**Product**
A self-driving base with a cabinet and worktop, carrying a six-axis arm with a two-finger gripper. It takes circuit modules from its own store and sets them down at workstations.

**Who needs it**
- Technical colleges, test labs and small electronics shops, which order from our catalogue and have no robot engineer on site.
- They want one machine that serves several benches without rails or floor work.

**Work**
- Payload 5 kg at the tool face, ISO 9409-1-50-4-M6.
- Tool pointing down, reach 500 mm past the machine's front edge onto a bench as high as its own worktop.
- At least ten modules on board: boards 56 x 96 mm, 1.6 mm thick, 17 mm deep with parts, about 75 g.

**Size and travel**
- At most 1,050 x 650 mm with controls, arm parked above; worktop 700 to 950 mm high.
- At most 160 kg.
- Turn on the spot in a 1.3 m aisle; drive at 0.9 m/s.
- Cross 15 mm sills and dry 1:12 ramps.

**Power**
- 24 V on board, to suit our docking chargers.
- Two hours a charge at an average of 350 W.

**Safety and environment**
- Indoors, among people. ISO 10218-1 and ISO 3691-4.
- People detected on every side.
- Emergency stop at least 600 mm above the floor.
- Arm to IP54.

**Business**
- 100 machines a year.
- Parts and labour under €25,000.
- We are a small robot builder with a machine shop and sheet-metal shop. No single tool may cost over €10,000. Two fitters assemble each machine, with a workshop hoist.

---

**What the brief loads**

Two cases size the machine. In the first, the arm is stretched out sideways with 5 kg. The load then hangs up to 425 + 392 + 125 = 942 mm from the shoulder axis, which makes 49 N x 0.94 m = 46 N m. I estimate that the arm's own links bring this to about 110 N m. In the second, the base crosses a sill or ramp with all 140 kg aboard.

**Where the wheels go**

Two driven wheels steer by their difference in speed, and casters carry the corners. With the driven wheels at the rear casters' line, 310 mm behind the middle, the front corner with its key sweeps a circle of 1.61 m, too much for the aisle. With them 33 mm behind the middle the circle is 1.10 m.

Six wheels on a rigid chassis would leave the driven pair hanging at a sill. So each gearmotor hangs on a 20 mm aluminium rocker, pivoted 200 mm ahead of its wheel. A swing of 6 degrees gives 200 x sin 6° = 21 mm of travel each way. The spring is set by 50 mm at about 11 N/mm, and its lever is 92 mm to the wheel's 200, so it puts 260 N on the tyre. The unit's own weight brings that to about 300 N.

Each wheel motor gives 10 N m, and 16 N m for 3 s. On a 62.5 mm wheel the pair peaks at 512 N. Forward thrust also presses the tyres down, because the pivot lies 72 mm above the floor and ahead. At friction 0.6 the two dry tyres pass about 460 N, so grip is the limit. A 1:12 ramp needs about 1,400 / 12 = 117 N.

**Keeping the stretched arm upright**

Stronger springs would grip better, but they take load off the casters. Of roughly 1,400 N all-up, 600 N rests on the driven wheels and 800 N on the casters. A caster that trails inward stands 203 - 38 = 165 mm from the centre line, so one side lifts at about 800 x 0.165 = 130 N m. The controller therefore keeps the moment at the arm's foot under 120 N m.

The parked base can also skid round. On a wet floor, at friction 0.25, its tyres hold 2 x 300 x 0.25 x 0.2225 = 33 N m, so the arm's base joint is kept under 25 N m. Both limits make a stretched, loaded arm move slowly.

**Arm at the front edge**

With the arm in the middle of the worktop, the tool would get only about 450 mm past the front. I put its axis 318 mm forward, which gives about 760 mm at full stretch, with the tool pointing down and its fingertips at worktop height. The rack stands behind it, within reach. It has two moulded rows of six nests, 34 mm apart.

The foot bolts through the 6 mm worktop into a 20 mm aluminium doubler between the cabinet's top rails. Four M8 screws enter the doubler's edges, and 20 mm leaves 6 mm of metal on each side of them.

**Two joint sizes, used three times each**

A single joint size would be cheapest. But large joints at the wrist weigh about 2.5 kg more each. Three of them at about 0.85 m add some 60 N m to the shoulder, and 170 N m is past its peak. Six tailored sizes would cost six sets of patterns and fixtures. Two sizes suit the cost aim.

Both use a bought frameless motor and a 101:1 strain wave reducer with a crossed roller output bearing.

- **Base, shoulder and elbow:** 108 N m rated, 150 N m peak. The motor's 1.9 N m x 101 = 192 N m, before losses, exceeds the joint's rating. The shoulder holds about 110 N m at the worst reach, just over its rating, so long holds there go to the brake. The elbow sees about 40 N m. On a level floor the base joint has only inertia to turn, but its bearing takes the 120 N m of tilt, to be confirmed with the supplier.
- **Three wrist joints:** 14 N m rated, 28 N m peak. At the tool face 5 kg makes 49 x 0.125 = 6 N m, which leaves room for a load whose centre lies further out.

The brake is a steel star on the rotor, caught by a spring-lifted pin. The star slips between bronze washers before the reducer is harmed: 2 x 0.2 x 280 N x 14.6 mm x 101 = 165 N m on a large joint. Friction of 0.15 to 0.25 makes that 124 to 206 N m, under the reducer's limit of 284. A small joint slips at 29 to 48 N m, under its 54. Four spokes mean that the rotor can turn almost 90 degrees before it is caught. That is under 0.9 degrees at the joint, or about 14 mm at the stretched tool.

**Links and housings**

The upper arm is an 86 mm aluminium tube with a 3 mm wall, bored to 2.5 mm at its ends. Across the pin holes there, 150 N m makes 150,000 / 12,500 = 12 MPa, and about three times that at the holes' edges. These 36 MPa compare with a fatigue strength near 95 MPa for 6061-T6. Stiffness and joint diameter set the size, not strength. Tube ends are turned, then bonded and pinned.

Housings and the elbow bend are sand cast in A356 and milled at their seats. At 300 housings of each size a year, a die-casting die would break the tool limit. Radial screws close every seam under a rubber band, and a foam gasket seals each moulded ABS lid.

**A cabinet that doesn't stand on plastic**

Each caster's stem screws into a 25 mm square steel post, and the cabinet's M10 bolt enters the post's other end. Steel bushes pass through the shell, so the shell carries nothing.

The chassis is laser-cut, bent and welded steel. The cabinet is a welded frame of 30 mm tube with aluminium panels. An injection mould for an 890 x 580 mm shell is far beyond €10,000, so shell and skirts are thermoformed ABS, which asks for draft and one open side.

**Bought parts and power**

Motors, reducers, bearings, gearmotors, casters, scanners, cameras, computers, switchgear and gripper are bought. The battery holds 24 V x 40 Ah = 960 Wh. An inverter feeds a standard 230 V to 48 V supply for the arm. That saves a special converter but loses energy twice.

Two 270 degree scanners at opposite corners look out through a gap between skirts and shell. The safety controller lets either base or arm move, never both.

The rear stop button stands 103 mm out with its box, but beside the cabinet the base leaves only 62 mm. So the two side buttons sit without a box on steel tabs, welded to the front uprights, and the side panels come off over them. One safety relay reads all three.

**Cables, assembly and service**

Two power wires and a data pair run from joint to joint through hollow shafts, with 15 mm and 10 mm bores. The joints turn 360 degrees each way without slip rings.

The order is: chassis and casters, rockers, electrics, covers, cabinet, then the arm from the foot outward, with each joint built on the bench. Gripper, side panels and rack come last. Cables between base and cabinet unplug inside the cabinet. Fuses are changed through the left scan gap. The battery lies under the one-piece shell, so changing it means hoisting off cabinet and arm, about 75 kg.

**Check against the brief**

- Size: met. 941 mm long over stop button and key, 580 mm wide, worktop at 825 mm.
- Mass: estimated at 140 kg, to be weighed.
- Payload: to be tested. At the asked 500 mm, 5 kg makes 49 x 0.63 = 31 N m. Even with the links' 64 N m of full stretch, the shoulder bears 95 of its rated 108 N m. Fully stretched it works just over that rating, at about 110 N m. Moves there stay within its 150 N m peak, and long holds go to the brake.
- Reach: met, about 760 mm.
- Tool face: met, four M6 on a 50 mm circle.
- Modules: met, twelve.
- Turning: met, 1.10 m.
- Speed: met, 1,010 deg/s on a 62.5 mm wheel is 1.1 m/s.
- Sills and ramps: the 21 mm of travel covers 15 mm. Climbing and braking are to be tested.
- Supply: met, 24 V battery. Whether the charging pads, 88 and 128 mm above the floor, suit the docking chargers is still to be checked.
- Run time: 960 / 350 = 2.7 h on nominal capacity. The 350 W average is to be tested.
- All-round detection: laid out for, to be tested.
- The two safety standards: missed until the arm has the power buffer named below. The rest is laid out for, to be tested.
- Stop height: met, 618 mm to the rear button's centre and 700 mm to those at the sides. With the rear one alone, someone at the front would have to reach round, and on the front itself a bench would cover a button. So each side of the cabinet has one, 59 mm behind the cabinet's front and within the base's width.
- IP54: missed until the turning seams, where the slide rings have 0.2 mm of play, and the lid screws get seals, which the model lacks. Then to be tested.
- Cost: not costed. Two joint sizes, sand castings and thermoformed covers serve it.
- Tool limit: moulds not yet costed.
- Assembly by two fitters with a hoist: laid out for, to be tried on the first machine.

The gravest weak spot remains. If power fails while a stretched arm lowers its full load, I estimate 150 N m at the foot for a moment. One side's casters would lift and the base would rock on its springs. It would tip at about 1,400 x 0.165 = 230 N m. Before release, the arm needs a power buffer that keeps its computer, joints and stop relay live until the controller has stopped it within its 120 N m, and that stop must be tested with full load. The buffer's energy, its place in the cabinet and a supply for the stop relay, which now hangs on the base's 24 V, have to be worked out. The model doesn't have this buffer.

design.py (build123d, millimetres) builds the pieces and their assembly, and ends with product, the parts list, where each made piece names the folder of its shop programs. Its other words: bodies: what moves as one, the first standing still; joins: how the copies of a body hold; joints: a tree, each at 0 in the pose drawn; stops: copies that meet at the end of a range; loops: pins that close a linkage; couples: gears, screws, belts and cables; followers: pushed along until they touch; rolls: how it runs on the floor; springs: their two ends; order: each copy with the way it comes from, and how far; show: about six seconds of the product at work; along: threaded on before the wire is fixed; yearly: how many are made in a year; spec: the ratings, loads, sizes and flows of such a product; drives: what moves each axis; tools: tool points with their payload; harnesses: wires and cables with their ends, holds and runs, cut to length. Part 1 of 5:

FILE: design.py
"""Mobile manipulator: a self-driving base, a cabinet with a worktop, and a six-axis arm with a two-finger gripper."""

import functools
import math
from types import SimpleNamespace as Sizes

from build123d import *


# Standard threads and screws
PITCH = {3: 0.5, 4: 0.7, 5: 0.8, 6: 1, 8: 1.25, 10: 1.5, 12: 1.75}
CLEAR = {3: 3.4, 4: 4.5, 5: 5.5, 6: 6.6, 8: 9, 10: 11, 12: 13}
CAP_HEAD = {3: 5.5, 4: 7, 5: 8.5, 6: 10, 8: 13, 10: 16}
KEY = {3: 2.5, 4: 3, 5: 4, 6: 5, 8: 6, 10: 8}
CLINCH = {3: (4.2, 6.3, 1.5), 4: (5.4, 7.9, 2), 5: (6.4, 8.7, 2)}  # a self-clinching nut's hole, diameter and height
LEAD_IN, DOWEL_FIT = 0.5, 0.02  # a pressed dowel's hole is reamed that much under size
BOARD = 1.6
EDGE, THIN_EDGE = 0.5, 0.3  # cut edges that a hand meets are broken that much; the second is for panels and narrow rims

# Base: shell and skirts
BASE_L, BASE_W, BASE_H = 890, 580, 352
SHELL_WALL, SHELL_ROUND, SHELL_TRIM = 3, 8, 0.3
SHELL_SIDE = [(0, 213, 50), (4.5, 301, 48)]  # inset, height, corner radius
SHELL_COVE = [(10, 308, 44), (25, 312, 37), (39, 319, 29), (49, 331, 22), (54, 346, 18)]
SHELL_TOP = (60, BASE_H, 14)
EYE_Z, CAMERA_Y, SONAR_Y = 275, 40, 140
CAMERA_WINDOW, SONAR_WINDOW = (56, 30), 26
SKIRT_X, SKIRT_Y, SKIRT_DEPTH, SKIRT_WALL, SKIRT_DRAFT = 441, 286, 22, 3, 3
SKIRT_LOW, ARCH_Z, SKIRT_TOP = 52, 138, 170
SIDE_SKIRT = [(-340, SKIRT_TOP, 6), (-340, ARCH_Z, 6), (-208, ARCH_Z, 62), (-166, SKIRT_LOW, 8), (180, SKIRT_LOW, 8),
              (196, ARCH_Z, 46), (390, ARCH_Z, 6), (390, SKIRT_TOP, 6)]  # along, height, corner radius
END_SKIRT = [(-235, SKIRT_TOP, 6), (-235, ARCH_Z, 6), (-112, ARCH_Z, 40), (-102, SKIRT_LOW, 14), (102, SKIRT_LOW, 14),
             (112, ARCH_Z, 40), (184, ARCH_Z, 6), (184, SKIRT_TOP, 6)]
BLOCK, BLOCK_SCREW = (40, 43, 10), 33
SIDE_BLOCKS, END_BLOCKS = (-230, 40, 235), (-160, 145)
GUARD_R, GUARD_SCREWS = 46, [(-10, 10), (10, -10)]
FITTING_ANGLE, FITTING_Z, BEZEL_R, BEZEL = 68, 158, 7.5, 2.5  # the key switch in front, the charging socket behind
FITTING_D, FITTING_L, INSERT_D, INSERT_L = 12, 16, 14, 8  # M12 x 1 in a brass insert
INLET_R, INLET_DEPTH = 4.5, 9.5  # the charging socket's mouth
DIFFUSER, DIFFUSER_Z, DIFFUSER_TOP, DIFFUSER_REACH, DIFFUSER_SCREW_Z = 3, 173, 226, 63, 217
SIDE_LIGHT = Sizes(length=674, middle=22, screws=(-270, 0, 270), strip=520, lead=124)
END_LIGHT = Sizes(length=374, middle=-37, screws=(-120, 120), strip=220, lead=-102)

# Base: chassis
DECK_L, DECK_W, DECK_Z, DECK = 834, 524, 155, 5
DECK_TOP = DECK_Z + DECK
POST, POST_X, POST_Y, POST_TOP = 25, 310, 203, BASE_H - SHELL_WALL
BUSH_D, BUSH_H, SHELL_HOLE, SHELL_PAD = 19, 4, 22, 1.5
WEB, WEB_Y, WEB_TOP, WEB_WINDOWS = 2, POST_Y + POST / 2, 330, (-200, 0, 200)
WALL_X, WALL_W, SHELF_Z, SHELF_X, LEAD_Z = 375, 310, 260, 436, DECK_TOP + 6.5
TIE, TIE_WALL, TIE_X, TIE_Z = 20, 2, (-55, 278), 315
TUB, TUB_L, TUB_W, TUB_X, TUB_Z = 3, 320, 190, 245, 50
TUB_END_X = TUB_X + TUB_L / 2
BATTERY, BATTERY_X = (260, 170, 190), -225
STRAP, STRAP_W, STRAP_Y, BATTERY_PAD = 2, 40, 105, 3
PAD_Z, PAD, CONTACT_BLOCK, CONTACT_SCREW_Y = (88, 128), (28, 22, 15), (70, 70, 19), 27
SLEEVE_D, SLEEVE_HEAD = 8, 3
SCANNER_X, SCANNER_Y, SCANNER_Z, SCANNER_TOP = 387, 232, 150, 300
SCANNER_SCREWS = [(-20, -22), (-20, 22)]
LEDGE = 5

# Base: wheels
WHEEL_R, WHEEL_W, HUB_R, CAP_R, CAP = 62.5, 32, 52, 28, 3
WHEEL_X, TRACK, TRAIL = -33, 445, 38
AXLE_D, AXLE_KEY = 15, 5  # DIN 6885 key 5 x 5
PIVOT_X, PIVOT_Z, PIVOT_D, PIVOT_BUSH_D, PIVOT_PLAY = WHEEL_X + 200, 72, 16, 18, 0.4  # low and far ahead, so that braking lifts the wheel little
ROCKER, ROCKER_Y, ROCKER_TOP, ROCKER_SWING = 20, 181, 27, 6  # the wheel rises and drops 21, for a 20 sill or a 1:12 ramp
ROCKER_OUTLINE = [(-20, -17), (20, -17), (50, -8), (218, -8), (218, ROCKER_TOP), (72, ROCKER_TOP), (40, 66), (24, 66), (-20, 24)]
GEARMOTOR_SCREWS, GEARMOTOR_RISE, GEARMOTOR_PILOT, GEARMOTOR_LEAN = [(-22, 28), (22, 28), (-22, 58), (22, 58)], 45, 24, 50
HANGER, HANGER_Y, STOP_ARM, STOP_PIN = 6, 202.2, 50, 10
SPRING_X, SPRING_Z, SPRING_D, SPRING_WIRE, SEAT, SEAT_H = 75, WHEEL_R + ROCKER_TOP, 42, 4.5, 3, 7.6
# 11.3 N a mm, 2.4 at the wheel: each drive wheel bears 300 N, and 250 at full drop. More would lift casters under the stretched arm.
SPRING_L, SPRING_SET, SPRING_COILS = DECK_Z - SPRING_Z - 2 * SEAT, 50, 7

# Cabinet
CABINET_L, CABINET_W, PANEL = 770, 456, 2
TOP_L, TOP_W, TOP_Z, WORKTOP, TOP_EDGE = 810, 480, 825, 6, 1
FLOOR_Z, FLOOR, FLOOR_SCREW_X = POST_TOP + BUSH_H, 8, 180
TUBE, TUBE_WALL, SILL, SILL_WALL, RIVET_NUT = 30, 2, 45, 3, 7
FRAME_L, FRAME_W, FRAME_Z, FRAME_TOP = CABINET_L - 2 * PANEL, CABINET_W - 2 * PANEL, FLOOR_Z + FLOOR, TOP_Z - WORKTOP
FRAME_X, FRAME_Y, FRAME_H = (FRAME_L - TUBE) / 2, (FRAME_W - TUBE) / 2, FRAME_TOP - FRAME_Z
PANEL_ROWS = (TUBE / 2, FRAME_H / 2, FRAME_H - TUBE / 2)
SIDE_SCREWS = [(x, z) for x in (-FRAME_X, 0, FRAME_X) for z in PANEL_ROWS if x or z != PANEL_ROWS[1]]
END_SCREWS = [(y, z) for y in (-FRAME_Y, FRAME_Y) for z in PANEL_ROWS]
FRONT_SCREWS = END_SCREWS + [(0, PANEL_ROWS[0])]
TOP_SCREWS = (-290, -95, 95, 290)
DOUBLER, DOUBLER_L, DOUBLER_SCREWS = 20, 190, (205, 338)
CABLE_SLOT, CABLE_SLOT_Z, ARM_CABLE_D = (200, 140, 44), 770, 7  # top width, bottom width, height
CLIP, CLIP_REACH, CLIP_TAB = (-18, -85), 11, 1.4  # the arm cable's clip under the doubler
FLOOR_NOTCH = (10, 20)  # in the middle of the front edge: depth, width
FLOOR_PORT, FLOOR_PORT_X, EDGING = (60, 260, 20), 215, 1.5
STOP_BOX, STOP_BOX_Z, STOP_BASE, STOP_LID = (70, 110), 638, 25, 42
STOP_SCREWS, STOP_BUTTONS, STOP_CABLE_Z = [(0, -42), (0, 42)], (-20, 26), 745
SIDE_STOP_Z, STOP_TAB, STOP_TAB_T, STOP_WINDOW, STOP_BACK = 700, 54, 4, 43, 45  # the side panels come off over the buttons' heads
SIDE_STOP_X = FRAME_X - (TUBE + STOP_TAB) / 2
CASE, CASE_L, CASE_W, CASE_H, CASE_LIP, CASE_X = 1.5, 475, 268, 423, 20, -85
DOOR_SCREWS = [(x, z) for x in (-200, 200) for z in (12, CASE_H - 12)]
RACK, RACK_X, RACK_Y = (210, 175, 5), -130, -32
RACK_SCREWS, COMB_Y, COMB_W, COMB_H, COMB_SCREW = (-85, 85), 48, 70, 30, 68
NESTS, NEST_PITCH, NEST_FLOOR, COMB_FOOT, COMB_WALL, MODULE = 6, 34, 3, 2.5, 2.5, (56, 96)
COMB_ROUND, COMB_SEAT = COMB_WALL / 2, 6.2  # the radius of inside corners, and the flat under a screw's head

ARM_X = 318
SHOULDER_Z, UPPER_ARM, FOREARM, WRIST_OFFSET, TOOL_FACE = 89.2, 425, 392.25, 109.15, 82.3
SWING, LEAN, RISE = -12, 6, 2  # the arm's plane from the cabinet's length, upper arm from upright, forearm from level
FOOT_R, FOOT_BORE, FOOT_CIRCLE, FOOT_PINS, FOOT_SEAT, FOOT_CABLE_Z = 74.5, 48, 66, 66, 8, 6.5
UPPER_TUBE_R, UPPER_TUBE_WALL, UPPER_COLLAR = 43, 3, 5
FORE_TUBE_R, FORE_TUBE_WALL, FORE_COLLAR = 37.5, 2.5, 3
TUBE_LAP, TUBE_SKIM, BOND, TUBE_PIN, TUBE_PIN_L = 24, 0.5, 0.1, 4, 6  # the tubes' ends are bored, bonded and pinned
BEND_PORT, BEND_BRANCH_R, BEND_BARREL, BEND_WALL = 72, 39, 40, 4
TOOL_R, TOOL_CIRCLE, TOOL_RECESS_R, TOOL_RECESS, TOOL_PIN = 31.5, 25, 15.75, 6, 6  # ISO 9409-1-50-4-M6
TOOL_ROOM_R, TOOL_ROOM, TOOL_SOCKET_Z, TOOL_SOCKET_ANGLE = 30, 21, 15, -40
TOOL_BOARD_R, TOOL_BOARD_SCREW, TOOL_BOARD_LIFT = 26, 21, 2

# Arm joints. z runs from the output to the lid, x out of the side port; the origin is where the two axes cross.
# The heads of the foot's bolts pass the large barrel with 0.5 to spare, so the arm goes on and comes off whole.
LARGE = Sizes(
    name="Large", radius=59, wall=3, seam=65, port=70.85, port_r=58, rim=(30, 61), top=72, lid_wall=2.5, lid_round=8,
    posts=(45, 135, 225, 315), post_r=51, band=10.4, torque=(108, 150),
    spigot_r=53, spigot=10, dish_r=46, screw=4, seam_screws=8, seam_screw_l=10, seam_screw_z=5.3,
    gear_r=55, gear_z=-28, gear_ring=18, gear_circle=51, gear_screws=12, gear_screw_l=25,
    spline_r=42.5, pilot_r=33, output_circle=38.5, output_screws=16, output_screw_l=12, generator=10,
    stator_r=47, stator_bore=29, stack=(-15, 8), winding=3.5, seat=18, room=41,
    bearing="6805", shaft_r=12.5, race_r=14.4, bearing_r=18.5, bearing_w=7, hub_r=15, tube_r=9, tube_wall=1.5,
    nose_r=11, seal_r=14, seal_w=4, steady="6703", journal_r=8.5, steady_r=11.5, magnet_r=11.5, key_angle=100,
    thread=22, spring=0.65, spring_h=0.95, star_force=280, disc_r=20, disc_bore=13.5, wave_free=3.3, wave_force=50,
    pin_r=34, brake_angle=180, lead_r=42, lead_angle=270, upper_spacer=20,
    # to the wire tube, the side port, the motor, the brake and the wrists: x, y, angle
    plugs=[(-22, 20, 0), (27, 0, 0), (8, -45, 0), (-42, 14, 0), (-30, -17, 0)])
SMALL = Sizes(
    name="Small", radius=38, wall=3.5, seam=47.3, port=47.35, port_r=37, rim=(15, 40.5), top=56, lid_wall=2.2, lid_round=7,
    posts=(60, 180, 300), post_r=29.5, band=9, torque=(14, 28),
    spigot_r=33, spigot=8.5, dish_r=27.5, screw=3, seam_screws=6, seam_screw_l=8, seam_screw_z=4.5,
    gear_r=35, gear_z=-22, gear_ring=14, gear_circle=32, gear_screws=8, gear_screw_l=20,
    spline_r=25, pilot_r=19, output_circle=22, output_screws=8, output_screw_l=10, generator=8,
    stator_r=25, stator_bore=15.5, stack=(-12, 2), winding=2.5, seat=8, room=21,
    bearing="6803", shaft_r=8.5, race_r=9.95, bearing_r=13, bearing_w=5, hub_r=10.5, tube_r=6.25, tube_wall=1.25,
    nose_r=7.5, seal_r=10.5, seal_w=3, steady="6701", journal_r=6, steady_r=9, magnet_r=8, key_angle=90,
    thread=16, spring=0.4, spring_h=0.6, star_force=90, disc_r=14, disc_bore=10, wave_free=2.3, wave_force=75,
    pin_r=21, brake_angle=120, lead_r=21, lead_angle=240, upper_spacer=15,
    plugs=[(-19.5, -1, 90), (21, -3.75, 90), (-2.5, -27.5, 0), (-25, 14.5, 0)])
ROOT = Sizes(  # the seam at the forearm's root, which bears the elbow's torque
    name="Root", port_r=BEND_BRANCH_R, band=12,
    spigot_r=34, spigot=13, dish_r=27, screw=4, seam_screws=12, seam_screw_l=10, seam_screw_z=6.5)
RATIO, JOINT_RANGE = 101, 360
BUS_NETS, TOOL_NETS = ["+48V", "GND", "A", "B"], ["+24V", "GND", "OUT", "IN"]
SLIDE_RING, SEAM_GAP, BAND, GASKET, GASKET_SET = 2, 2.2, 1, 2, 1.35
BAND_STRETCH = 0.8  # a flat ring's radius is that much under its seat's; a shoulder at each side keeps it there
DISH, FLANGE, PILOT = 2.5, 3, 2.5  # the output flange below the seam, above it, and its pilot
LIP, SHIELD, LOWER_SPACER, LEAD_SLOT = 1.5, 6, 15, 9
WAVE, WAVE_W, WAVE_STRIP, WAVE_PLAY, WAVES = 1.5, 2.2, 0.4, 0.3, 3  # the bearings' wave spring as fitted
RETAINER, RETAINER_R, RETAINER_CIRCLE = 3, 27.5, 23  # it fixes a large rotor's rear bearing
SPRING_BITE = 0.2  # wave and disc springs are drawn that far into what they press on
STAR_Z, STAR, SPOKES, LINING = 1.5, 1.5, 4, 1  # above the end shield
NUT_SEAT, NUT_PITCH, RUN_OUT, SHAFT_END, STEADY_Z, STEADY_W = 6.4, 0.5, 1.2, 9.7, 10, 4  # above the end shield
HEAD_H, HEAD_GAP, DISC = 1.05, 1.35, 0.5  # the AEDR-9920 encoder head under the board, and its working gap to the code disc
DISC_Z = LOWER_SPACER - HEAD_H - HEAD_GAP - DISC
PIN_D, PIN_L, PIN_TOP, PIN_BORE, PIN_CROWN, PIN_POCKET, PIN_VENT, PIN_STROKE = 6, 8, 1, 4, 2, 7.5, 1.5, 2.5
BRAKE_SPRING_D, BRAKE_SPRING_WIRE, BRAKE_SPRING_L = 3.7, 0.25, PIN_POCKET + PIN_TOP - PIN_CROWN
BRIDGE, BRIDGE_W, BRIDGE_H, BRIDGE_ROOF, BRIDGE_SCREWS = (-5.5, 4.5, 11.5), 18, 7, 3, [(8, -5.5), (8, 5.5)]
SOLENOID_D, SOLENOID_H, SOLENOID_NOSE, PLUNGER_D, PLUNGER_ROD = 13, 19, 6, 6, 2
TUBE_TOP, SET_SCREW_Z, BELL = 23, 20.5, 1.2  # above the end shield, and the bush's rim on the wire tube
MAGNET_PLAY = 0.5  # the drive board lifts off over the magnet ring

FOOT_H = SHOULDER_Z - LARGE.seam
BEND_DEPTH = LARGE.port + SMALL.seam + SMALL.port - WRIST_OFFSET
UPPER_TUBE_L = UPPER_ARM - 2 * (LARGE.port + UPPER_COLLAR)
FORE_TUBE_L = FOREARM - BEND_PORT - SMALL.port - 2 * FORE_COLLAR
TOOL_H = TOOL_FACE - SMALL.seam

# Gripper. z runs out of the tool face, the fingers open along y.
BRACKET, CHEEK, CHEEK_W, CHEEK_H, CHEEK_SCREWS = 8, 6, 22, 32, (15, 26)
NECK, PALM, GRIPPER_T, FINGER_SLOT = 44, 68, 36, 17
WAIST, BOOT_Z, BOOT_D, BOOT_L = 54, 70, 14, 6  # the cable's boot on the body's side
INNER_PIVOT, OUTER_PIVOT, LINK, LINK_W, OPENING, FINGER = (9, 126), (20, 108), 55, 10, 42, 42

# Bought electric units: length, width and height of the case
FUSE_BLOCK, ISOLATOR, CONTACTOR, BRAKE_RELAY = (150, 80, 48), (56, 56, 40), (60, 44, 60), (60, 44, 40)
WHEEL_CONTROLLER, SAFETY_CONTROLLER, COMPUTER, ROUTER, SPEAKER = (140, 100, 30), (100, 70, 70), (116, 110, 46), (100, 70, 28), (60, 60, 30)
INVERTER, SAFETY_RELAY, ARM_SUPPLY, ARM_COMPUTER, RESISTOR = (240, 90, 90), (90, 45, 100), (218, 105, 63), (170, 170, 45), (165, 60, 30)
EAR, EAR_REACH, MOUNT, MOUNT_H, FUSE_PITCH = 2, 7, 19, 4.5, 20
FUSES = {"socket": 10, "brakes": 2, "inverter": 30, "charging": 25, "power board": 7.5, "safety": 2, "wheels": 25}  # amps
FUSE, FUSE_X, FUSE_Z = (5, 8, 19), -20, 194  # what stands out of the block, toward the left scan gap
FUSE_WINDOW, FUSE_COVER, FUSE_COVER_SCREW = (140, 24, 4), (180, 29, 4), 80
FAN, FAN_T, FAN_SCREWS, FAN_Z = 80, 25, 71.5, 330
POWER_BOARD, SAFETY_BOARD, BOARD_EDGE, BOARD_SPACER = (110, 80), (140, 100), 5, 10
LIGHT_NETS = ["AUX", "R", "G", "B"]
POWER_PLUGS = {  # JST series, nets, and pin 1's x, y and angle
    "supply": ("VH", ["+24V", "GND"], (-40, 32, 0)), "computer": ("VH", ["PC", "GND"], (-8, -32, 0)), "router": ("XH", ["NET", "GND"], (-42, -33, 0)),
    "right light": ("XH", LIGHT_NETS, (-28, -33, 0)), "left light": ("XH", LIGHT_NETS, (-22, 34, 0)),
    "front light": ("XH", LIGHT_NETS, (48, -4, 90)), "rear light": ("XH", LIGHT_NETS, (-49, 6, 90)), "speaker": ("XH", ["SPK_P", "SPK_N"], (-49, -14, 90)),
    "left sonar": ("XH", ["AUX", "GND", "ECHO_L"], (48, 18, 90)), "right sonar": ("XH", ["AUX", "GND", "ECHO_R"], (48, -23, 90))}
SAFETY_PLUGS = {
    "supply": ("Mega-Fit", ["+48V", "GND"], (-48, -30, 0)), "arm": ("Mini-Fit", ["ARM", "GND", "A", "B"], (52, -5, 0)),
    "resistor": ("Mega-Fit", ["DUMP", "ARM"], (50, 36, 0)),
    "stop": ("XH", ["FEED", "RUN1", "GND", "RUN2", "HALT", "GND", "CHECK1", "CHECK2"], (12, -43, 0)),
    "computer": ("VH", ["+12V", "GND"], (-62, -8, 90)), "fan": ("XH", ["+12V", "GND"], (63, 12, 90)),
    "interlock": ("XH", ["GUARD1", "RETURN1", "PULSE1", "PARKED1", "GUARD2", "RETURN2", "PULSE2", "PARKED2"], (-26, -43, 0)),
    "thermostat": ("XH", ["LOOP", "FEED"], (18, 43, 0))}
PEG, PEG_PITCH, PEG_BACK = 3, 12.34, 6.03  # holes for the pegs of a two-pole Mega-Fit header
BUS_AMPS, WRIST_AMPS, DUMP_OHMS = 12, 3, 3.3  # the fuses of the arm's bus and of the wrists' branch; the resistor takes 900 W at 55 V
POWER_USB, SAFETY_USB = (25, -28, 0), (-55, 22, 270)


# ---------------------------------------------------------------- features that many pieces share

ON, UNDER = (Align.CENTER, Align.CENTER, Align.MIN), (Align.CENTER, Align.CENTER, Align.MAX)
BOTH = (1, -1)


def polar(radius, angle, z=0):
    return radius * math.cos(math.radians(angle)), radius * math.sin(math.radians(angle)), z


def circle_of(count, radius, z=0):
    """Evenly spaced points, half a step off the x axis."""
    return [polar(radius, (k + 0.5) * 360 / count, z) for k in range(count)]


def corners(x, y):
    return [(i * x, j * y) for i in BOTH for j in BOTH]


def outward(radius, angle, z):
    """A place on a cylinder, with its z pointing away from the axis."""
    return Rot(0, 0, angle) * Pos(radius, 0, z) * Rot(0, 90, 0)


def half_section(*points):
    """The half section of a round piece from (radius, height) corners; a third number is the corner's chamfer."""
    broken = []
    for k, point in enumerate(points):
        here = Vector(point[:2])
        neighbours = Vector(points[k - 1][:2]), Vector(points[(k + 1) % len(points)][:2])
        broken += [here + (other - here).normalized() * point[2] for other in neighbours] if len(point) > 2 else [here]
    with BuildSketch(Plane.XZ) as section:
        with BuildLine():
            Polyline(*broken, close=True)
        make_face()
    return section.sketch


def rounded(points, radius=0, plane=Plane.XY):
    """An outline from its corners; a third number is that corner's own radius."""
    with BuildSketch(plane) as outline:
        Polygon(*[point[:2] for point in points], align=None)
        for point in points:
            if size := point[2] if len(point) > 2 else radius:
                fillet(outline.vertices().sort_by_distance((*point[:2], 0))[0], size)
    return outline.sketch


def bent_strip(path, thickness):
    """The section of bent sheet along its middle line; each bend's inner radius is one thickness."""
    with BuildSketch(Plane.XZ) as section:
        with BuildLine():
            FilletPolyline(*path, radius=1.5 * thickness)
        trace(line_width=thickness)
    return section.sketch


def holes(places, diameter, depth):
    """Holes that go down from their places."""
    with Locations(*places):
        Cylinder(diameter / 2, depth, align=UNDER, mode=Mode.SUBTRACT)


def tapped(places, size, depth, run_out=3):
    """Blind threads, drilled some pitches deeper."""
    holes(places, size, depth)
    holes(places, size - PITCH[size], depth + run_out * PITCH[size])


def countersunk(places, size, depth):
    """Holes for ISO 10642 screws whose heads end at the places."""
    head, bore = 1.12 * size, CLEAR[size] / 2
    with Locations(*places), Locations((0, 0, 1)):
        Cone(bore, head + 1, head + 1 - bore, align=UNDER, mode=Mode.SUBTRACT)
    holes(places, CLEAR[size], depth)


def rim_edges(plate, face):
    """The outline of a flat piece's underside (0) or top (-1)."""
    return plate.faces().sort_by(Axis.Z)[face].outer_wire().edges()


def level(points, z):
    return [(point[0], point[1], z) for point in points]


def ring(inner, outer, height):
    with BuildPart() as part:
        with BuildSketch():
            Circle(outer)
            Circle(inner, mode=Mode.SUBTRACT)
        extrude(amount=height)
    return part.part


# ---------------------------------------------------------------- standard parts

def make_screw(kind, size, length):
    """ISO 4762 cap, ISO 7380 button or ISO 10642 countersunk screw."""
    r = size / 2
    with BuildPart() as screw:
        if kind == "ISO10642":
            top, head = 0, 1.12 * size
            revolve(half_section((0, -length), (r, -length, 0.1 * size), (r, r - head), (head, 0), (0, 0)), Axis.Z)
        elif kind == "ISO4762":
            top, head = size, CAP_HEAD[size] / 2
            revolve(half_section((0, -length), (r, -length, 0.12 * size), (r, 0), (head, 0), (head, top, 0.09 * size), (0, top)), Axis.Z)
        else:
            top, head = 0.55 * size, 0.95 * size
            with BuildSketch(Plane.XZ):
                with BuildLine():
                    Polyline((0.45 * head, top), (0, top), (0, -length), (0.76 * r, -length), (r, 0.12 * size - length), (r, 0), (head, 0),
                             (head, 0.15 * top))
                    RadiusArc((0.45 * head, top), (head, 0.15 * top), 1.2 * size)
                make_face()
            revolve(axis=Axis.Z)
        with BuildSketch(Plane.XY.offset(top)):
            RegularPolygon(KEY[size] / 2 * (1 if kind == "ISO4762" else 0.8), 6, major_radius=False)
        extrude(amount=-0.4 * size, mode=Mode.SUBTRACT)
    return screw.part


def make_set_screw(size, length):
    """ISO 4026."""
    with BuildPart() as screw:
        revolve(half_section((0, -length), (size / 2, -length, 0.12 * size), (size / 2, 0), (0, 0)), Axis.Z)
        with BuildSketch():
            RegularPolygon(size / 4, 6, major_radius=False)
        extrude(amount=-0.4 * size, mode=Mode.SUBTRACT)
    return screw.part


def make_dowel(size, length):
    with BuildPart() as pin:
        revolve(half_section((0, 0), (size / 2, 0, 0.1 * size), (size / 2, length, 0.1 * size), (0, length)), Axis.Z)
    return pin.part


def make_clinch_nut(size):
    hole, across, height = CLINCH[size]
    with BuildPart() as nut:
        revolve(half_section((size / 2, -0.9), (hole / 2, -0.9), (hole / 2, 0), (across / 2, 0), (across / 2, height), (size / 2, height)), Axis.Z)
    return nut.part


def make_spacer(height, stud):
    """Hexagon spacer, M3 male and female."""
    with BuildPart() as spacer:
        with BuildSketch():
            RegularPolygon(2.75, 6, major_radius=False)
        extrude(amount=height)
        Cylinder(1.5, stud, align=UNDER)
        holes([(0, 0, height)], 3, 7.5)
    return spacer.part


# ---------------------------------------------------------------- arm joints

def shield_top(s):
    return s.seat + SHIELD


def board_z(s):
    return shield_top(s) + LOWER_SPACER


def lid_seat(s):
    return board_z(s) + BOARD + s.upper_spacer


def bulkhead_z(s):
    return s.stack[0] - s.winding - 0.5


def front_bearing_z(s):
    return s.gear_z + LIP + WAVE


def rear_bearing_z(s):
    return shield_top(s) - LIP - s.bearing_w


def seal_z(s):
    return FLANGE + PILOT - s.seam


def generator_z(s):
    return seal_z(s) + s.seal_w + 1.5


def posts(s, z):
    return [polar(s.post_r, angle, z) for angle in s.posts]


def port(s):
    """The side port's face, with z pointing out of it."""
    return outward(s.port, 0, 0)


def brake_place(s):
    return Rot(0, 0, s.brake_angle) * Pos(s.pin_r, 0, shield_top(s))


def rim_slope(s):
    return math.degrees(math.atan2(s.rim[1] - s.rim[0], 2 * s.radius))


def rim_plane(s):
    """The slanted joint between housing and lid."""
    return Plane(Pos(0, 0, sum(s.rim) / 2) * Rot(0, -rim_slope(s), 0))


def seam_screws(s, radius=None):
    """The radial screws of a seam, seen from its collar's face; their heads lie just under the flat ring."""
    return [outward(radius or s.port_r - BAND - 0.25, (k + 0.5) * 360 / s.seam_screws, -s.seam_screw_z) for k in range(s.seam_screws)]


def collar(s, face):
    """The female half of a seam: bore, seat of the flat ring, screw holes and the notch for the clocking pin."""
    seat = s.port_r - BAND
    axis = Axis.Z.located(face)
    revolve(face * half_section((0, 1), (0, -s.spigot - 0.5), (s.spigot_r, -s.spigot - 0.5), (s.spigot_r, -LEAD_IN), (s.spigot_r + LEAD_IN + 1, 1)),
            axis, mode=Mode.SUBTRACT)
    revolve(face * half_section((seat, 1), (seat, -s.band), (seat + 8, -s.band), (seat + 8, 1)), axis, mode=Mode.SUBTRACT)
    countersunk([face * place for place in seam_screws(s)], s.screw, 5)
    with Locations(face * Pos((s.spigot_r + seat) / 2, 0, 0)):
        Box(7, 3.2, s.seam_screw_z + 2, align=UNDER, mode=Mode.SUBTRACT)


def spigot(s):
    """The male half of a seam, as corners of a half section."""
    return (s.dish_r, -s.spigot, LEAD_IN), (s.spigot_r - 0.04, -s.spigot, LEAD_IN), (s.spigot_r - 0.04, 0)


def spigot_holes(s):
    wall = s.spigot_r - s.dish_r + 0.5
    holes(seam_screws(s, s.spigot_r), s.screw, wall)
    holes([outward(s.spigot_r, 0, -s.seam_screw_z)], 3 - DOWEL_FIT, wall)


def housing_outside(s, low, high, reach):
    """Barrel and side port, blended."""
    with BuildPart() as body:
        with Locations(Pos(0, 0, low) * Rot(0, 0, 180)):
            Cylinder(s.radius, high - low, align=ON)
        with Locations(Rot(0, 90, 0)):
            Cylinder(s.port_r, reach, align=ON)
        fillet(body.edges().filter_by(GeomType.BSPLINE), 2)
    return body.part


def port_room(s, reach):
    """The room in the side port round the motor's barrel, through which the wires reach the lid."""
    boss = s.gear_z + 4 * s.screw
    with BuildPart() as room:
        with Locations(outward(s.room, 0, 0)):
            Cylinder(s.spigot_r - 2, reach - s.room, align=ON)
        revolve(half_section((0, -s.seam), (s.radius - 0.2, -s.seam), (s.radius - 0.2, boss, 2), (s.stator_r + 4, boss, 2),
                             (s.stator_r + 4, s.seat + 2), (0, s.seat + 2)), Axis.Z, mode=Mode.SUBTRACT)
    return room.part


def housing_bore(s):
    """From the output up: gear seat, lip, front bearing seat, room for the winding, stator seat, room under the lid."""
    mouth, floor, bulkhead = SEAM_GAP - s.seam, s.gear_z + LIP, bulkhead_z(s)
    return [(0, mouth), (s.gear_r + LEAD_IN, mouth), (s.gear_r, mouth + LEAD_IN), (s.gear_r, s.gear_z), (s.bearing_r - 2, s.gear_z),
            (s.bearing_r - 2, floor),
            (s.bearing_r, floor), (s.bearing_r, bulkhead, LEAD_IN), (s.stator_r - 1, bulkhead), (s.stator_r - 1, s.stack[0]), (s.stator_r, s.stack[0]),
            (s.stator_r, s.seat, LEAD_IN), (s.radius - s.wall, s.seat), (s.radius - s.wall, s.top), (0, s.top)]


def housing(s):
    outside, room = housing_outside(s, SEAM_GAP - s.seam, s.top, s.port), port_room(s, s.port)
    with BuildPart() as part:
        add(outside)
        split(bisect_by=rim_plane(s), keep=Keep.BOTTOM)
        revolve(half_section(*housing_bore(s)), Axis.Z, mode=Mode.SUBTRACT)
        add(room, mode=Mode.SUBTRACT)
        collar(s, port(s))
        tapped([Pos(point) * Rot(180, 0, 0) for point in circle_of(s.gear_screws, s.gear_circle, s.gear_z)], s.screw, s.gear_screw_l - s.gear_ring + 1.2)
        tapped(posts(s, s.seat), 3, 7)
    return part.part


def lid_form(s, inset):
    """The lid as a full body, with a degree of draft and a slight crown."""
    low, top, r = s.rim[0] - 1, s.top - inset, s.radius - inset
    edge = (r - (top - low) * math.tan(math.radians(1)), top - 1.5)
    with BuildPart() as form:
        with BuildSketch(Plane.XZ) as section:
            with BuildLine():
                Polyline((0, top), (0, low), (r, low), edge)
                TangentArc((0, top), edge, tangent=(1, 0))
            make_face()
            fillet(section.vertices().sort_by_distance((*edge, 0))[0], s.lid_round - inset)
        revolve(axis=Axis.Z)
    return form.part


def lid_wells(s):
    """The wells in which the lid's screws sit."""
    with BuildPart() as wells:
        with Locations(*posts(s, lid_seat(s) + 2)):
            Cone(3.1, 3.3, 10, align=ON)
    return wells.part


def lid(s):
    outside, wells = lid_form(s, 0), lid_wells(s)
    with BuildPart() as room:
        add(lid_form(s, s.lid_wall))
        with BuildSketch(Plane.XY.offset(lid_seat(s))):
            with Locations(*[Rot(0, 0, angle) * Pos(s.post_r + 5, 0) for angle in s.posts]):
                SlotCenterToCenter(10, 9.4)
        extrude(amount=12, taper=-1.5, mode=Mode.SUBTRACT)
    with BuildPart() as part:
        add(outside)
        add(room.part, mode=Mode.SUBTRACT)
        split(bisect_by=rim_plane(s).offset(GASKET_SET), keep=Keep.TOP)
        add(wells, mode=Mode.SUBTRACT)
        holes(posts(s, lid_seat(s) + 3), CLEAR[3], 4)
    return part.part


def lid_gasket(s):
    stretch = 1 / math.cos(math.radians(rim_slope(s)))
    with BuildPart() as gasket:
        with BuildSketch():
            Ellipse((s.radius - 0.2) * stretch, s.radius - 0.2)
            Ellipse((s.radius - 3.2) * stretch, s.radius - 3.2, mode=Mode.SUBTRACT)
        extrude(amount=GASKET)
    return gasket.part


def output_flange(s):
    """z = 0 is the seam. Its boss holds the lip seal that keeps the reducer's grease from brake and encoder."""
    bore, top, boss = s.tube_r + 0.05, FLANGE + PILOT, s.seal_r + 2
    rim = top + s.seal_w + LEAD_IN
    with BuildPart() as flange:
        revolve(half_section((s.tube_r - s.tube_wall, -DISH, 1), (s.dish_r, -DISH), *spigot(s), (s.gear_r - 0.5, 0),
                             (s.gear_r - 0.5, FLANGE, LEAD_IN), (s.pilot_r - 0.02, FLANGE), (s.pilot_r - 0.02, top, LEAD_IN),
                             (boss, top), (boss, rim), (s.seal_r, rim, LEAD_IN), (s.seal_r, top),
                             (bore, top, LEAD_IN), (bore, -1), (s.tube_r - s.tube_wall, -1)), Axis.Z)
        holes(circle_of(s.output_screws, s.output_circle, FLANGE), CLEAR[s.screw], FLANGE + DISH)
        spigot_holes(s)
    return flange.part


def shaft_seal(s):
    """Its lip faces the grease and runs on the rotor shaft's ground nose."""
    r, lip, w = s.seal_r + 0.1, s.nose_r, s.seal_w
    with BuildPart() as seal:
        revolve(half_section((lip + 0.8, 0), (r, 0, 0.3), (r, w), (r - 1.2, w), (r - 1.2, 1), (lip + 1.3, 1), (lip + 0.6, w), (lip + 0.2, w),
                             (lip, w - 0.4), (lip, w - 0.8)), Axis.Z)
    return seal.part


def wire_tube(s):
    """Its upper end is turned for the steady bearing in the encoder nut, and for the magnet ring."""
    top = s.seam + 1 + shield_top(s) + TUBE_TOP
    bore, journal, neck = s.tube_r - s.tube_wall, s.journal_r - 0.01, top - TUBE_TOP + STEADY_Z - 1
    with BuildPart() as tube:
        revolve(half_section((bore, 0, 0.3), (s.tube_r, 0, 0.3), (s.tube_r, neck - 1), (journal, neck), (journal, top, 0.3), (bore, top, 0.3)), Axis.Z)
    return tube.part


def bell_mouth(s):
    """The bus wires slide on its rounded rim where they turn into the wire tube."""
    r = s.tube_r - s.tube_wall + 0.04
    bore = r - 0.8
    with BuildPart() as bush:
        revolve(half_section((bore, -5, 0.3), (r, -5, 0.3), (r, 0), (s.journal_r - 0.1, 0), (s.journal_r - 0.1, BELL), (bore, BELL)), Axis.Z)
        fillet(bush.edges().group_by(Axis.Z)[-1].sort_by(SortBy.RADIUS)[0], 1.5)
    return bush.part


def nut_z(s):
    """Above the end shield."""
    return STAR_Z + STAR + LINING + s.spring_h


def shaft_flat(s):
    """The two flats that drive the friction washers just clear the thread."""
    return s.thread / 2 + 0.05


def shaft_seats(s):
    """Radius, start and end of the ground seats: the seal's, the wave generator's (0.04 tight), the two bearings' (m5) and the encoder nut's."""
    low, journal, past = generator_z(s), s.shaft_r + 0.006, rear_bearing_z(s) + s.bearing_w
    return [(s.nose_r, seal_z(s) + 0.5, low), (s.shaft_r - 0.48, low, low + s.generator), (journal, low + s.generator, front_bearing_z(s) + s.bearing_w),
            (journal, rear_bearing_z(s), past), (s.shaft_r - 0.01, past, shield_top(s) + NUT_SEAT)]


def rotor_shaft(s, stock=0):
    """The magnet rotor's seat has room for glue, and the end has a fine thread."""
    seats = [(r + stock, start, end) for r, start, end in shaft_seats(s)]
    (nose, tip, _), (seat, low, step), (journal, _, front), (_, rear, past), (pilot, _, stop) = seats
    high, bore, shoulder, hub = shield_top(s) + SHAFT_END, s.tube_r + 0.5, s.race_r - 0.15, s.hub_r - 0.03
    with BuildPart() as shaft:
        revolve(half_section((bore, tip), (nose, tip, 0.3 + stock), (nose, low), (seat, low, 0.15 + stock), (seat, step), (journal - 0.2, step),
                             (journal, step + 0.2), (journal, front), (shoulder, front), (shoulder, s.stack[0]), (hub, s.stack[0], 0.3),
                             (hub, s.stack[1]), (s.hub_r + 1.2, s.stack[1]), (s.hub_r + 1.2, s.stack[1] + 2), (shoulder, s.stack[1] + 2),
                             (shoulder, rear), (journal, rear), (journal, past), (pilot, past + LEAD_IN), (pilot, stop), (s.thread / 2, stop),
                             (s.thread / 2, high, 0.35), (bore, high)), Axis.Z)
        with Locations((0, 0, shield_top(s))), GridLocations(0, 2 * shaft_flat(s) + 4, 1, 2):
            Box(2 * s.shaft_r, 4, NUT_SEAT, align=ON, mode=Mode.SUBTRACT)
    return shaft.part


def end_shield(s):
    top, rim, low = shield_top(s), s.radius - s.wall - 0.5, s.seat - PILOT
    with BuildPart() as shield:
        revolve(half_section((s.bearing_r, low, LEAD_IN), (s.stator_r - 0.04, low, LEAD_IN), (s.stator_r - 0.04, s.seat), (rim, s.seat),
                             (rim, top, LEAD_IN),
                             (s.bearing_r - 2, top), (s.bearing_r - 2, top - LIP), (s.bearing_r, top - LIP)), Axis.Z)
        holes(posts(s, top), CLEAR[3], SHIELD)
        holes([brake_place(s)], PIN_D, PIN_POCKET)
        holes([brake_place(s)], PIN_VENT, SHIELD + PILOT)
        holes([brake_place(s) * Pos(point) for point in BRIDGE_SCREWS], 3, SHIELD + PILOT)
        with BuildSketch(Plane.XY.offset(top)):
            with Locations(Rot(0, 0, s.lead_angle) * Pos(s.lead_r + 15, 0)):
                SlotCenterToCenter(30, LEAD_SLOT)
        extrude(amount=low - top, mode=Mode.SUBTRACT)
    return shield.part


def star_spacer(s):
    return ring(s.shaft_r + 0.05, s.race_r - 0.15, LIP + STAR_Z - LINING)


def friction_washer(s):
    """One lies on each side of the star, keyed to the shaft's flats, so that only bronze and hard steel slip on each other."""
    with BuildPart() as washer:
        with BuildSketch() as bore:
            Circle(s.shaft_r + 0.1)
            Rectangle(3 * s.shaft_r, 2 * shaft_flat(s) + 0.2, mode=Mode.INTERSECT)
        with BuildSketch():
            Circle(s.shaft_r + 4)
        extrude(amount=LINING)
        extrude(bore.sketch, LINING, mode=Mode.SUBTRACT)
    return washer.part


def brake_star(s):
    hub, tip = s.shaft_r + 4, s.pin_r - PLUNGER_ROD / 2 - 0.5
    with BuildPart() as star:
        with BuildSketch() as outline:
            with PolarLocations(tip / 2, SPOKES, 180 / SPOKES):
                Rectangle(tip + 2, 5)
            Circle(tip, mode=Mode.INTERSECT)
            Circle(hub)
            fillet([v for v in outline.vertices() if abs(math.hypot(v.X, v.Y) - hub) < 0.01 and abs(v.Y) > 0.01], 2)
            Circle(s.shaft_r + 0.15, mode=Mode.SUBTRACT)
        extrude(amount=STAR)
    return star.part


def encoder_nut(s):
    """z = 0 is the end shield's top. It is centred on the shaft and screwed home on its shoulder, which sets the disc spring; it centres
    the code disc and the wire tube's bearing. Two holes in its rim take a hook spanner."""
    low, thread, top = nut_z(s), s.thread / 2, DISC_Z + DISC + 0.3
    with BuildPart() as nut:
        revolve(half_section((s.shaft_r, low, 0.3), (s.disc_r, low), (s.disc_r, DISC_Z, 0.3), (s.disc_bore - 0.01, DISC_Z),
                             (s.disc_bore - 0.01, top, 0.2), (s.steady_r, top, 0.3), (s.steady_r, STEADY_Z), (thread, STEADY_Z),
                             (thread, NUT_SEAT + RUN_OUT), (thread + 0.1, NUT_SEAT + RUN_OUT), (thread + 0.1, NUT_SEAT), (s.shaft_r, NUT_SEAT)), Axis.Z)
        for place in [outward(s.disc_r, 90 * side, (low + DISC_Z) / 2) for side in BOTH]:
            revolve(place * half_section((0, 0), (0, -2.9), (1.5, -2), (1.5, 0)), Axis.Z.located(place), mode=Mode.SUBTRACT)
    return nut.part


def drive_board(s):
    """A flat lets the bus wires up from the port, a notch the motor's leads, and a hole the brake's solenoid."""
    rim = s.radius - s.wall - 0.5
    with BuildPart() as board:
        with BuildSketch():
            Circle(rim)
            Circle(s.magnet_r + MAGNET_PLAY, mode=Mode.SUBTRACT)
            with Locations((rim, 0)):
                Rectangle(0.4 * rim, 2 * rim, mode=Mode.SUBTRACT)
            with Locations(Rot(0, 0, s.lead_angle) * Pos(s.lead_r + 22, 0)):
                SlotCenterToCenter(30, 10, mode=Mode.SUBTRACT)
            with Locations(polar(s.pin_r, s.brake_angle)):
                Circle(SOLENOID_D / 2 + 0.5, mode=Mode.SUBTRACT)
            with Locations(*posts(s, 0)):
                Circle(1.6, mode=Mode.SUBTRACT)
        extrude(amount=BOARD)
    return board.part


def slide_ring(s):
    return ring(s.gear_r - 0.3, s.radius - 0.2, SLIDE_RING)


def flat_ring(s):
    return ring(s.port_r - BAND - BAND_STRETCH, s.port_r + 0.5, s.band - 0.2)


def gear_case(s):
    """Hat-shaped flexspline and the crossed roller bearing's outer ring."""
    low, race, bore, cup = s.gear_z - s.gear_ring, s.gear_z - 0.6 * s.gear_ring, s.spline_r + 0.05, s.pilot_r - 1
    with BuildPart() as case:
        revolve(half_section((bore, low), (s.gear_r - 0.01, low), (s.gear_r - 0.01, s.gear_z, LEAD_IN), (cup - 0.8, s.gear_z),
                             (cup - 0.8, generator_z(s)), (cup, generator_z(s)),
                             (cup, s.gear_z - 2), (bore, s.gear_z - 2), (bore, race + 3), (bore + 3, race), (bore, race - 3)), Axis.Z)
        holes(circle_of(s.gear_screws, s.gear_circle, s.gear_z), CLEAR[s.screw], s.gear_ring)
    return case.part


def gear_output(s):
    """Circular spline and the crossed roller bearing's inner ring."""
    low, race, teeth = FLANGE - s.seam, s.gear_z - 0.6 * s.gear_ring, s.pilot_r - 0.9
    with BuildPart() as spline:
        revolve(half_section((s.pilot_r, low, LEAD_IN), (s.spline_r, low), (s.spline_r, race - 3), (s.spline_r + 3, race), (s.spline_r, race + 3),
                             (s.spline_r, s.gear_z - 2.5),
                             (teeth, s.gear_z - 2.5), (teeth, low + 3), (s.pilot_r, low + 3)), Axis.Z)
        holes(circle_of(s.output_screws, s.output_circle, low + 8), s.screw, 8)
    return spline.part


def wave_generator(s):
    return ring(s.shaft_r - 0.5, s.pilot_r - 1.9, s.generator)


def stator(s):
    low, high = s.stack
    with BuildPart() as part:
        revolve(half_section((s.stator_bore, low), (s.stator_bore + 1, low), (s.stator_bore + 1, low - s.winding, 1),
                             (s.stator_r - 1.5, low - s.winding, 1), (s.stator_r - 1.5, low),
                             (s.stator_r - 0.03, low), (s.stator_r - 0.03, high), (s.stator_r - 1.5, high), (s.stator_r - 1.5, high + s.winding, 1),
                             (s.stator_bore + 1, high + s.winding, 1), (s.stator_bore + 1, high), (s.stator_bore, high)), Axis.Z)
    return part.part


def magnet_rotor(s):
    return ring(s.hub_r, s.stator_bore - 0.5, s.stack[1] - s.stack[0])


def ball_track(radius, width):
    middle, deep = width / 2, width / 8
    return (radius, 0), (radius, middle - 1), (radius - deep, middle - 0.8), (radius - deep, middle + 0.8), (radius, middle + 1), (radius, width)


def bearing_inner(bore, race, width):
    with BuildPart() as inner:
        revolve(half_section((bore, 0), *ball_track(race, width), (bore, width)), Axis.Z)
    return inner.part


def bearing_outer(race, radius, width):
    with BuildPart() as outer:
        revolve(half_section((radius, 0, 0.2), *ball_track(race + 0.05, width), (radius, width, 0.2)), Axis.Z)
    return outer.part


def bearing_washer(s):
    """A wave spring that preloads the rotor's two bearings."""
    height = WAVE + SPRING_BITE
    with BuildPart() as wave:
        for k in range(13):
            with BuildSketch(Plane.XZ.rotated((0, 0, 30 * k / WAVES))):
                with Locations((s.bearing_r - WAVE_PLAY - WAVE_W / 2, (height - (height - WAVE_STRIP) * math.sin(math.radians(30 * k))) / 2)):
                    Rectangle(WAVE_W, WAVE_STRIP)
        loft()
    with BuildPart() as washer:
        with PolarLocations(0, WAVES):
            add(wave.part)
    return washer.part


def star_washer(s):
    """A disc spring that works on the flat top of its curve, so that wear hardly lowers its force."""
    inner, outer, low, high = s.shaft_r + 0.2, s.disc_r - 0.5, -SPRING_BITE / 2, s.spring_h + SPRING_BITE / 2
    with BuildPart() as washer:
        revolve(half_section((inner, low), (outer, high - s.spring), (outer, high), (inner, low + s.spring)), Axis.Z)
    return washer.part


def code_disc(s):
    return ring(s.disc_bore, s.disc_r, DISC)


def set_screw_place(s):
    return outward(s.journal_r + 3, s.key_angle, SET_SCREW_Z)


def magnet_ring(s):
    """z = 0 is the end shield's top. Its hub stands on the steady bearing's inner ring."""
    low, foot = STEADY_Z + STEADY_W, s.journal_r + 0.9
    with BuildPart() as magnet:
        revolve(half_section((s.journal_r, low), (foot, low), (foot, low + 0.5), (s.magnet_r, low + 0.5), (s.magnet_r, TUBE_TOP, 0.3),
                             (s.journal_r, TUBE_TOP)), Axis.Z)
        holes([set_screw_place(s)], 3, 4)
    return magnet.part


def make_large_housing():
    return housing(LARGE)


def make_large_lid():
    return lid(LARGE)


def make_large_lid_gasket():
    return lid_gasket(LARGE)


def make_large_output_flange():
    return output_flange(LARGE)


def make_large_wire_tube():
    return wire_tube(LARGE)


def make_large_rotor_shaft():
    return rotor_shaft(LARGE)


def retainer_screws(z):
    return [polar(RETAINER_CIRCLE, angle, z) for angle in range(0, 360, 120)]


def make_large_end_shield():
    with BuildPart() as shield:
        add(end_shield(LARGE))
        countersunk(retainer_screws(shield_top(LARGE)), 3, SHIELD + PILOT)
    return shield.part


def make_bearing_retainer():
    """It shuts the rear bearing's outer ring in against the end shield's lip, to take the wave generator's 120 N of thrust either way.
    A small joint's 40 N stay under its wave spring's 75."""
    with BuildPart() as retainer:
        add(ring(LARGE.bearing_r - 2, RETAINER_R, RETAINER))
        holes(retainer_screws(RETAINER), 3, RETAINER)
    return retainer.part


def make_large_star_spacer():
    return star_spacer(LARGE)


def make_large_friction_washer():
    return friction_washer(LARGE)


def make_large_brake_star():
    return brake_star(LARGE)


def make_large_encoder_nut():
    return encoder_nut(LARGE)


def make_large_drive_board():
    return drive_board(LARGE)


def make_large_slide_ring():
    return slide_ring(LARGE)


def make_large_flat_ring():
    return flat_ring(LARGE)


def make_large_gear_case():
    return gear_case(LARGE)


def make_large_gear_output():
    return gear_output(LARGE)


def make_large_wave_generator():
    return wave_generator(LARGE)


def make_large_stator():
    return stator(LARGE)


def make_large_magnet_rotor():
    return magnet_rotor(LARGE)


def make_large_bearing_inner():
    return bearing_inner(LARGE.shaft_r, LARGE.race_r, LARGE.bearing_w)


def make_large_bearing_outer():
    return bearing_outer(LARGE.race_r, LARGE.bearing_r, LARGE.bearing_w)


def make_large_steady_inner():
    return bearing_inner(LARGE.journal_r, LARGE.journal_r + 1.1, STEADY_W)


def make_large_steady_outer():
    return bearing_outer(LARGE.journal_r + 1.1, LARGE.steady_r, STEADY_W)


def make_large_shaft_seal():
    return shaft_seal(LARGE)


def make_large_bell_mouth():
    return bell_mouth(LARGE)


def make_large_bearing_washer():
    return bearing_washer(LARGE)

def make_large_star_washer():
    return star_washer(LARGE)


def make_large_code_disc():
    return code_disc(LARGE)


def make_large_magnet_ring():
    return magnet_ring(LARGE)


def make_small_housing():
    return housing(SMALL)


def make_small_lid():
    return lid(SMALL)


def make_small_lid_gasket():
    return lid_gasket(SMALL)


def make_small_output_flange():
    return output_flange(SMALL)


def make_small_wire_tube():
    return wire_tube(SMALL)


def make_small_rotor_shaft():
    return rotor_shaft(SMALL)


def make_small_end_shield():
    return end_shield(SMALL)


def make_small_star_spacer():
    return star_spacer(SMALL)


def make_small_friction_washer():
    return friction_washer(SMALL)


def make_small_brake_star():
    return brake_star(SMALL)


def make_small_encoder_nut():
    return encoder_nut(SMALL)


def make_small_drive_board():
    return drive_board(SMALL)


def make_small_slide_ring():
    return slide_ring(SMALL)


def make_small_flat_ring():
    return flat_ring(SMALL)


def make_small_gear_case():
    return gear_case(SMALL)


def make_small_gear_output():
    return gear_output(SMALL)


def make_small_wave_generator():
    return wave_generator(SMALL)


def make_small_stator():
    return stator(SMALL)


def make_small_magnet_rotor():
    return magnet_rotor(SMALL)


def make_small_bearing_inner():
    return bearing_inner(SMALL.shaft_r, SMALL.race_r, SMALL.bearing_w)


def make_small_bearing_outer():
    return bearing_outer(SMALL.race_r, SMALL.bearing_r, SMALL.bearing_w)


def make_small_steady_inner():
    return bearing_inner(SMALL.journal_r, SMALL.journal_r + 1.1, STEADY_W)


def make_small_steady_outer():
    return bearing_outer(SMALL.journal_r + 1.1, SMALL.steady_r, STEADY_W)


def make_small_shaft_seal():
    return shaft_seal(SMALL)


def make_small_bell_mouth():
    return bell_mouth(SMALL)


def make_small_bearing_washer():
    return bearing_washer(SMALL)


def make_small_star_washer():
    return star_washer(SMALL)


def make_small_code_disc():
    return code_disc(SMALL)


def make_small_magnet_ring():
    return magnet_ring(SMALL)


def brake_pin(stock=0):
    """A cup with the spring inside; the star strikes it just above its guide."""
    r, low, seat = PIN_D / 2 - 0.02 + stock, PIN_TOP - PIN_L, PIN_TOP - PIN_CROWN
    with BuildPart() as pin:
        revolve(half_section((0, seat), (PIN_BORE / 2, seat), (PIN_BORE / 2, low), (r, low, 0.3 + stock), (r, PIN_TOP, 0.3 + stock), (0, PIN_TOP)), Axis.Z)
    return pin.part


def make_brake_pin():
    return brake_pin()


def make_brake_spring():
    return ring(BRAKE_SPRING_D / 2 - BRAKE_SPRING_WIRE, BRAKE_SPRING_D / 2, BRAKE_SPRING_L)


def make_brake_bridge():
    """It holds the solenoid over the pin."""
    nose, leg, back = BRIDGE
    under = BRIDGE_H - BRIDGE_ROOF
    with BuildPart() as bridge:
        extrude(rounded([(leg, 0), (back, 0), (back, BRIDGE_H), (nose, BRIDGE_H), (nose, under), (leg, under)], plane=Plane.XZ), BRIDGE_W / 2, both=True)
        holes([(0, 0, BRIDGE_H)], SOLENOID_NOSE, BRIDGE_ROOF)
        holes(level(BRIDGE_SCREWS, BRIDGE_H), CLEAR[3], BRIDGE_H)
    return bridge.part


POLE_Z, PLUNGER_L = BRIDGE_H + 4, 11.5


def make_solenoid():
    """Its nose stops the pin when the spring lifts it."""
    top, r, nose, back = BRIDGE_H + SOLENOID_H, SOLENOID_D / 2, PIN_TOP + PIN_STROKE, POLE_Z + PLUNGER_L + PIN_STROKE
    rod, bore = PLUNGER_ROD / 2 + 0.05, PLUNGER_D / 2 + 0.05
    with BuildPart() as coil:
        revolve(half_section((rod, nose), (SOLENOID_NOSE / 2, nose), (SOLENOID_NOSE / 2, BRIDGE_H), (r, BRIDGE_H), (r, top, LEAD_IN), (0, top),
                             (0, back), (bore, back), (bore, POLE_Z), (rod, POLE_Z)), Axis.Z)
    return coil.part


def make_solenoid_plunger():
    """Its rod only pushes on the pin's flat crown, so the two needn't be in line."""
    rod, r, top = PLUNGER_ROD / 2, PLUNGER_D / 2, POLE_Z + PLUNGER_L
    with BuildPart() as plunger:
        revolve(half_section((0, PIN_TOP), (rod, PIN_TOP, 0.2), (rod, POLE_Z), (r, POLE_Z), (r, top), (0, top)), Axis.Z)
    return plunger.part


# ---------------------------------------------------------------- arm links

def foot_pins(z):
    return circle_of(2, FOOT_PINS, z)


def make_foot():
    flange, neck = FOOT_H - LARGE.band - 1, LARGE.port_r
    with BuildPart() as foot:
        revolve(half_section((FOOT_BORE, 0, LEAD_IN), (FOOT_R, 0, LEAD_IN), (FOOT_R, flange, 1.5), (neck, flange), (neck - BAND, flange + 1),
                             (neck - BAND, FOOT_H), (FOOT_BORE, FOOT_H)), Axis.Z)
        collar(LARGE, Pos(0, 0, FOOT_H))
        with BuildSketch(Plane.XY.offset(FOOT_SEAT)):
            with PolarLocations(FOOT_CIRCLE + 10, 4, 45):
                SlotCenterToCenter(20, 15)
        extrude(amount=flange, mode=Mode.SUBTRACT)
        holes(circle_of(4, FOOT_CIRCLE, FOOT_SEAT), 8.5, FOOT_SEAT)
        holes(foot_pins(flange), 8.05, flange)
        holes([outward(FOOT_R, 0, FOOT_CABLE_Z)], 10, FOOT_R - FOOT_BORE + 1)
    return foot.part


def make_foot_grommet():
    with BuildPart() as grommet:
        revolve(half_section((3.5, -12), (5.15, -12, LEAD_IN), (5.15, 0), (6, 0), (6, 3), (4.5, 8), (3.5, 8)), Axis.Z)
    return grommet.part


def tube_pins(radius, z):
    """Two flush pins clock a tube to its end while the bond cures, and back the bond up."""
    return [outward(radius, 90 * side, z + TUBE_LAP / 2) for side in BOTH]


def link_tube(radius, wall, length):
    bore, seat, lap = radius - wall, radius - wall + TUBE_SKIM, TUBE_LAP + 1
    with BuildPart() as tube:
        revolve(half_section((seat, 0, LEAD_IN), (radius, 0), (radius, length), (seat, length, LEAD_IN), (seat, length - lap), (bore, length - lap),
                             (bore, lap), (seat, lap)), Axis.Z)
        holes(tube_pins(radius, 0) + tube_pins(radius, length - TUBE_LAP), TUBE_PIN, wall)
    return tube.part


def make_upper_tube():
    return link_tube(UPPER_TUBE_R, UPPER_TUBE_WALL, UPPER_TUBE_L)


def make_upper_tube_end():
    s, plug, top = LARGE, UPPER_TUBE_R - UPPER_TUBE_WALL + TUBE_SKIM - BOND, UPPER_COLLAR + TUBE_LAP
    with BuildPart() as end:
        revolve(half_section((plug - 3.5, -DISH, 1), (s.dish_r, -DISH), *spigot(s), (s.port_r, 0, THIN_EDGE), (s.port_r, 2.5, THIN_EDGE),
                             (UPPER_TUBE_R + 1, UPPER_COLLAR), (plug, UPPER_COLLAR), (plug, top, 1), (plug - 3.5, top, 1)), Axis.Z)
        spigot_holes(s)
        holes(tube_pins(plug, UPPER_COLLAR), TUBE_PIN - DOWEL_FIT, TUBE_PIN_L)
    return end.part


def make_forearm_tube():
    return link_tube(FORE_TUBE_R, FORE_TUBE_WALL, FORE_TUBE_L)


def forearm_end(s):
    plug, top = FORE_TUBE_R - FORE_TUBE_WALL + TUBE_SKIM - BOND, FORE_COLLAR + TUBE_LAP
    rim = max(s.port_r, FORE_TUBE_R)
    with BuildPart() as end:
        revolve(half_section(*spigot(s), (rim, 0), (FORE_TUBE_R, FORE_COLLAR), (plug, FORE_COLLAR), (plug, top, 1), (plug - 3.5, top, LEAD_IN),
                             (plug - 3.5, 6), (s.dish_r, 1)), Axis.Z)
        spigot_holes(s)
        holes(tube_pins(plug, FORE_COLLAR), TUBE_PIN - DOWEL_FIT, TUBE_PIN_L)
    return end.part


def make_forearm_root():
    return forearm_end(ROOT)


def make_forearm_tube_end():
    return forearm_end(SMALL)


def make_root_flat_ring():
    return flat_ring(ROOT)


def bend_port():
    return outward(BEND_PORT, 0, -BEND_DEPTH)


def bend_form(barrel, branch, past=0):
    """The elbow bend's dome and branch with these radii, running past its two faces."""
    with BuildPart() as form:
        with BuildSketch(Plane.XZ):
            with BuildLine():
                Polyline((0, -BEND_BARREL - barrel), (0, past), (-barrel, past), (-barrel, -BEND_BARREL))
                TangentArc((-barrel, -BEND_BARREL), (0, -BEND_BARREL - barrel), tangent=(0, -1))
            make_face()
        revolve(axis=Axis.Z)
        with Locations(outward(0, 0, -BEND_DEPTH)):
            Cylinder(branch, BEND_PORT + past, align=ON)
        fillet(form.edges().filter_by(GeomType.BSPLINE), 5)
    return form.part


def bend_room(past=0):
    """The hollow, which narrows to the two collars."""
    with BuildPart() as room:
        add(bend_form(LARGE.port_r - BEND_WALL, BEND_BRANCH_R - BEND_WALL, past))
        for s, face in ((LARGE, Pos()), (ROOT, bend_port())):
            neck = s.spigot_r - 2
            revolve(face * half_section((neck, past + 1), (neck, -s.band - 1), (neck + 5, -s.band - 5), (neck + 5, past + 1)), Axis.Z.located(face),
                    mode=Mode.SUBTRACT)
    return room.part


def make_elbow_bend():
    outside, room = bend_form(LARGE.port_r, BEND_BRANCH_R), bend_room()
    with BuildPart() as bend:
        add(outside)
        add(room, mode=Mode.SUBTRACT)
        collar(LARGE, Pos())
        collar(ROOT, bend_port())
    return bend.part


def tool_socket():
    return outward(SMALL.port_r, TOOL_SOCKET_ANGLE, -TOOL_SOCKET_Z)
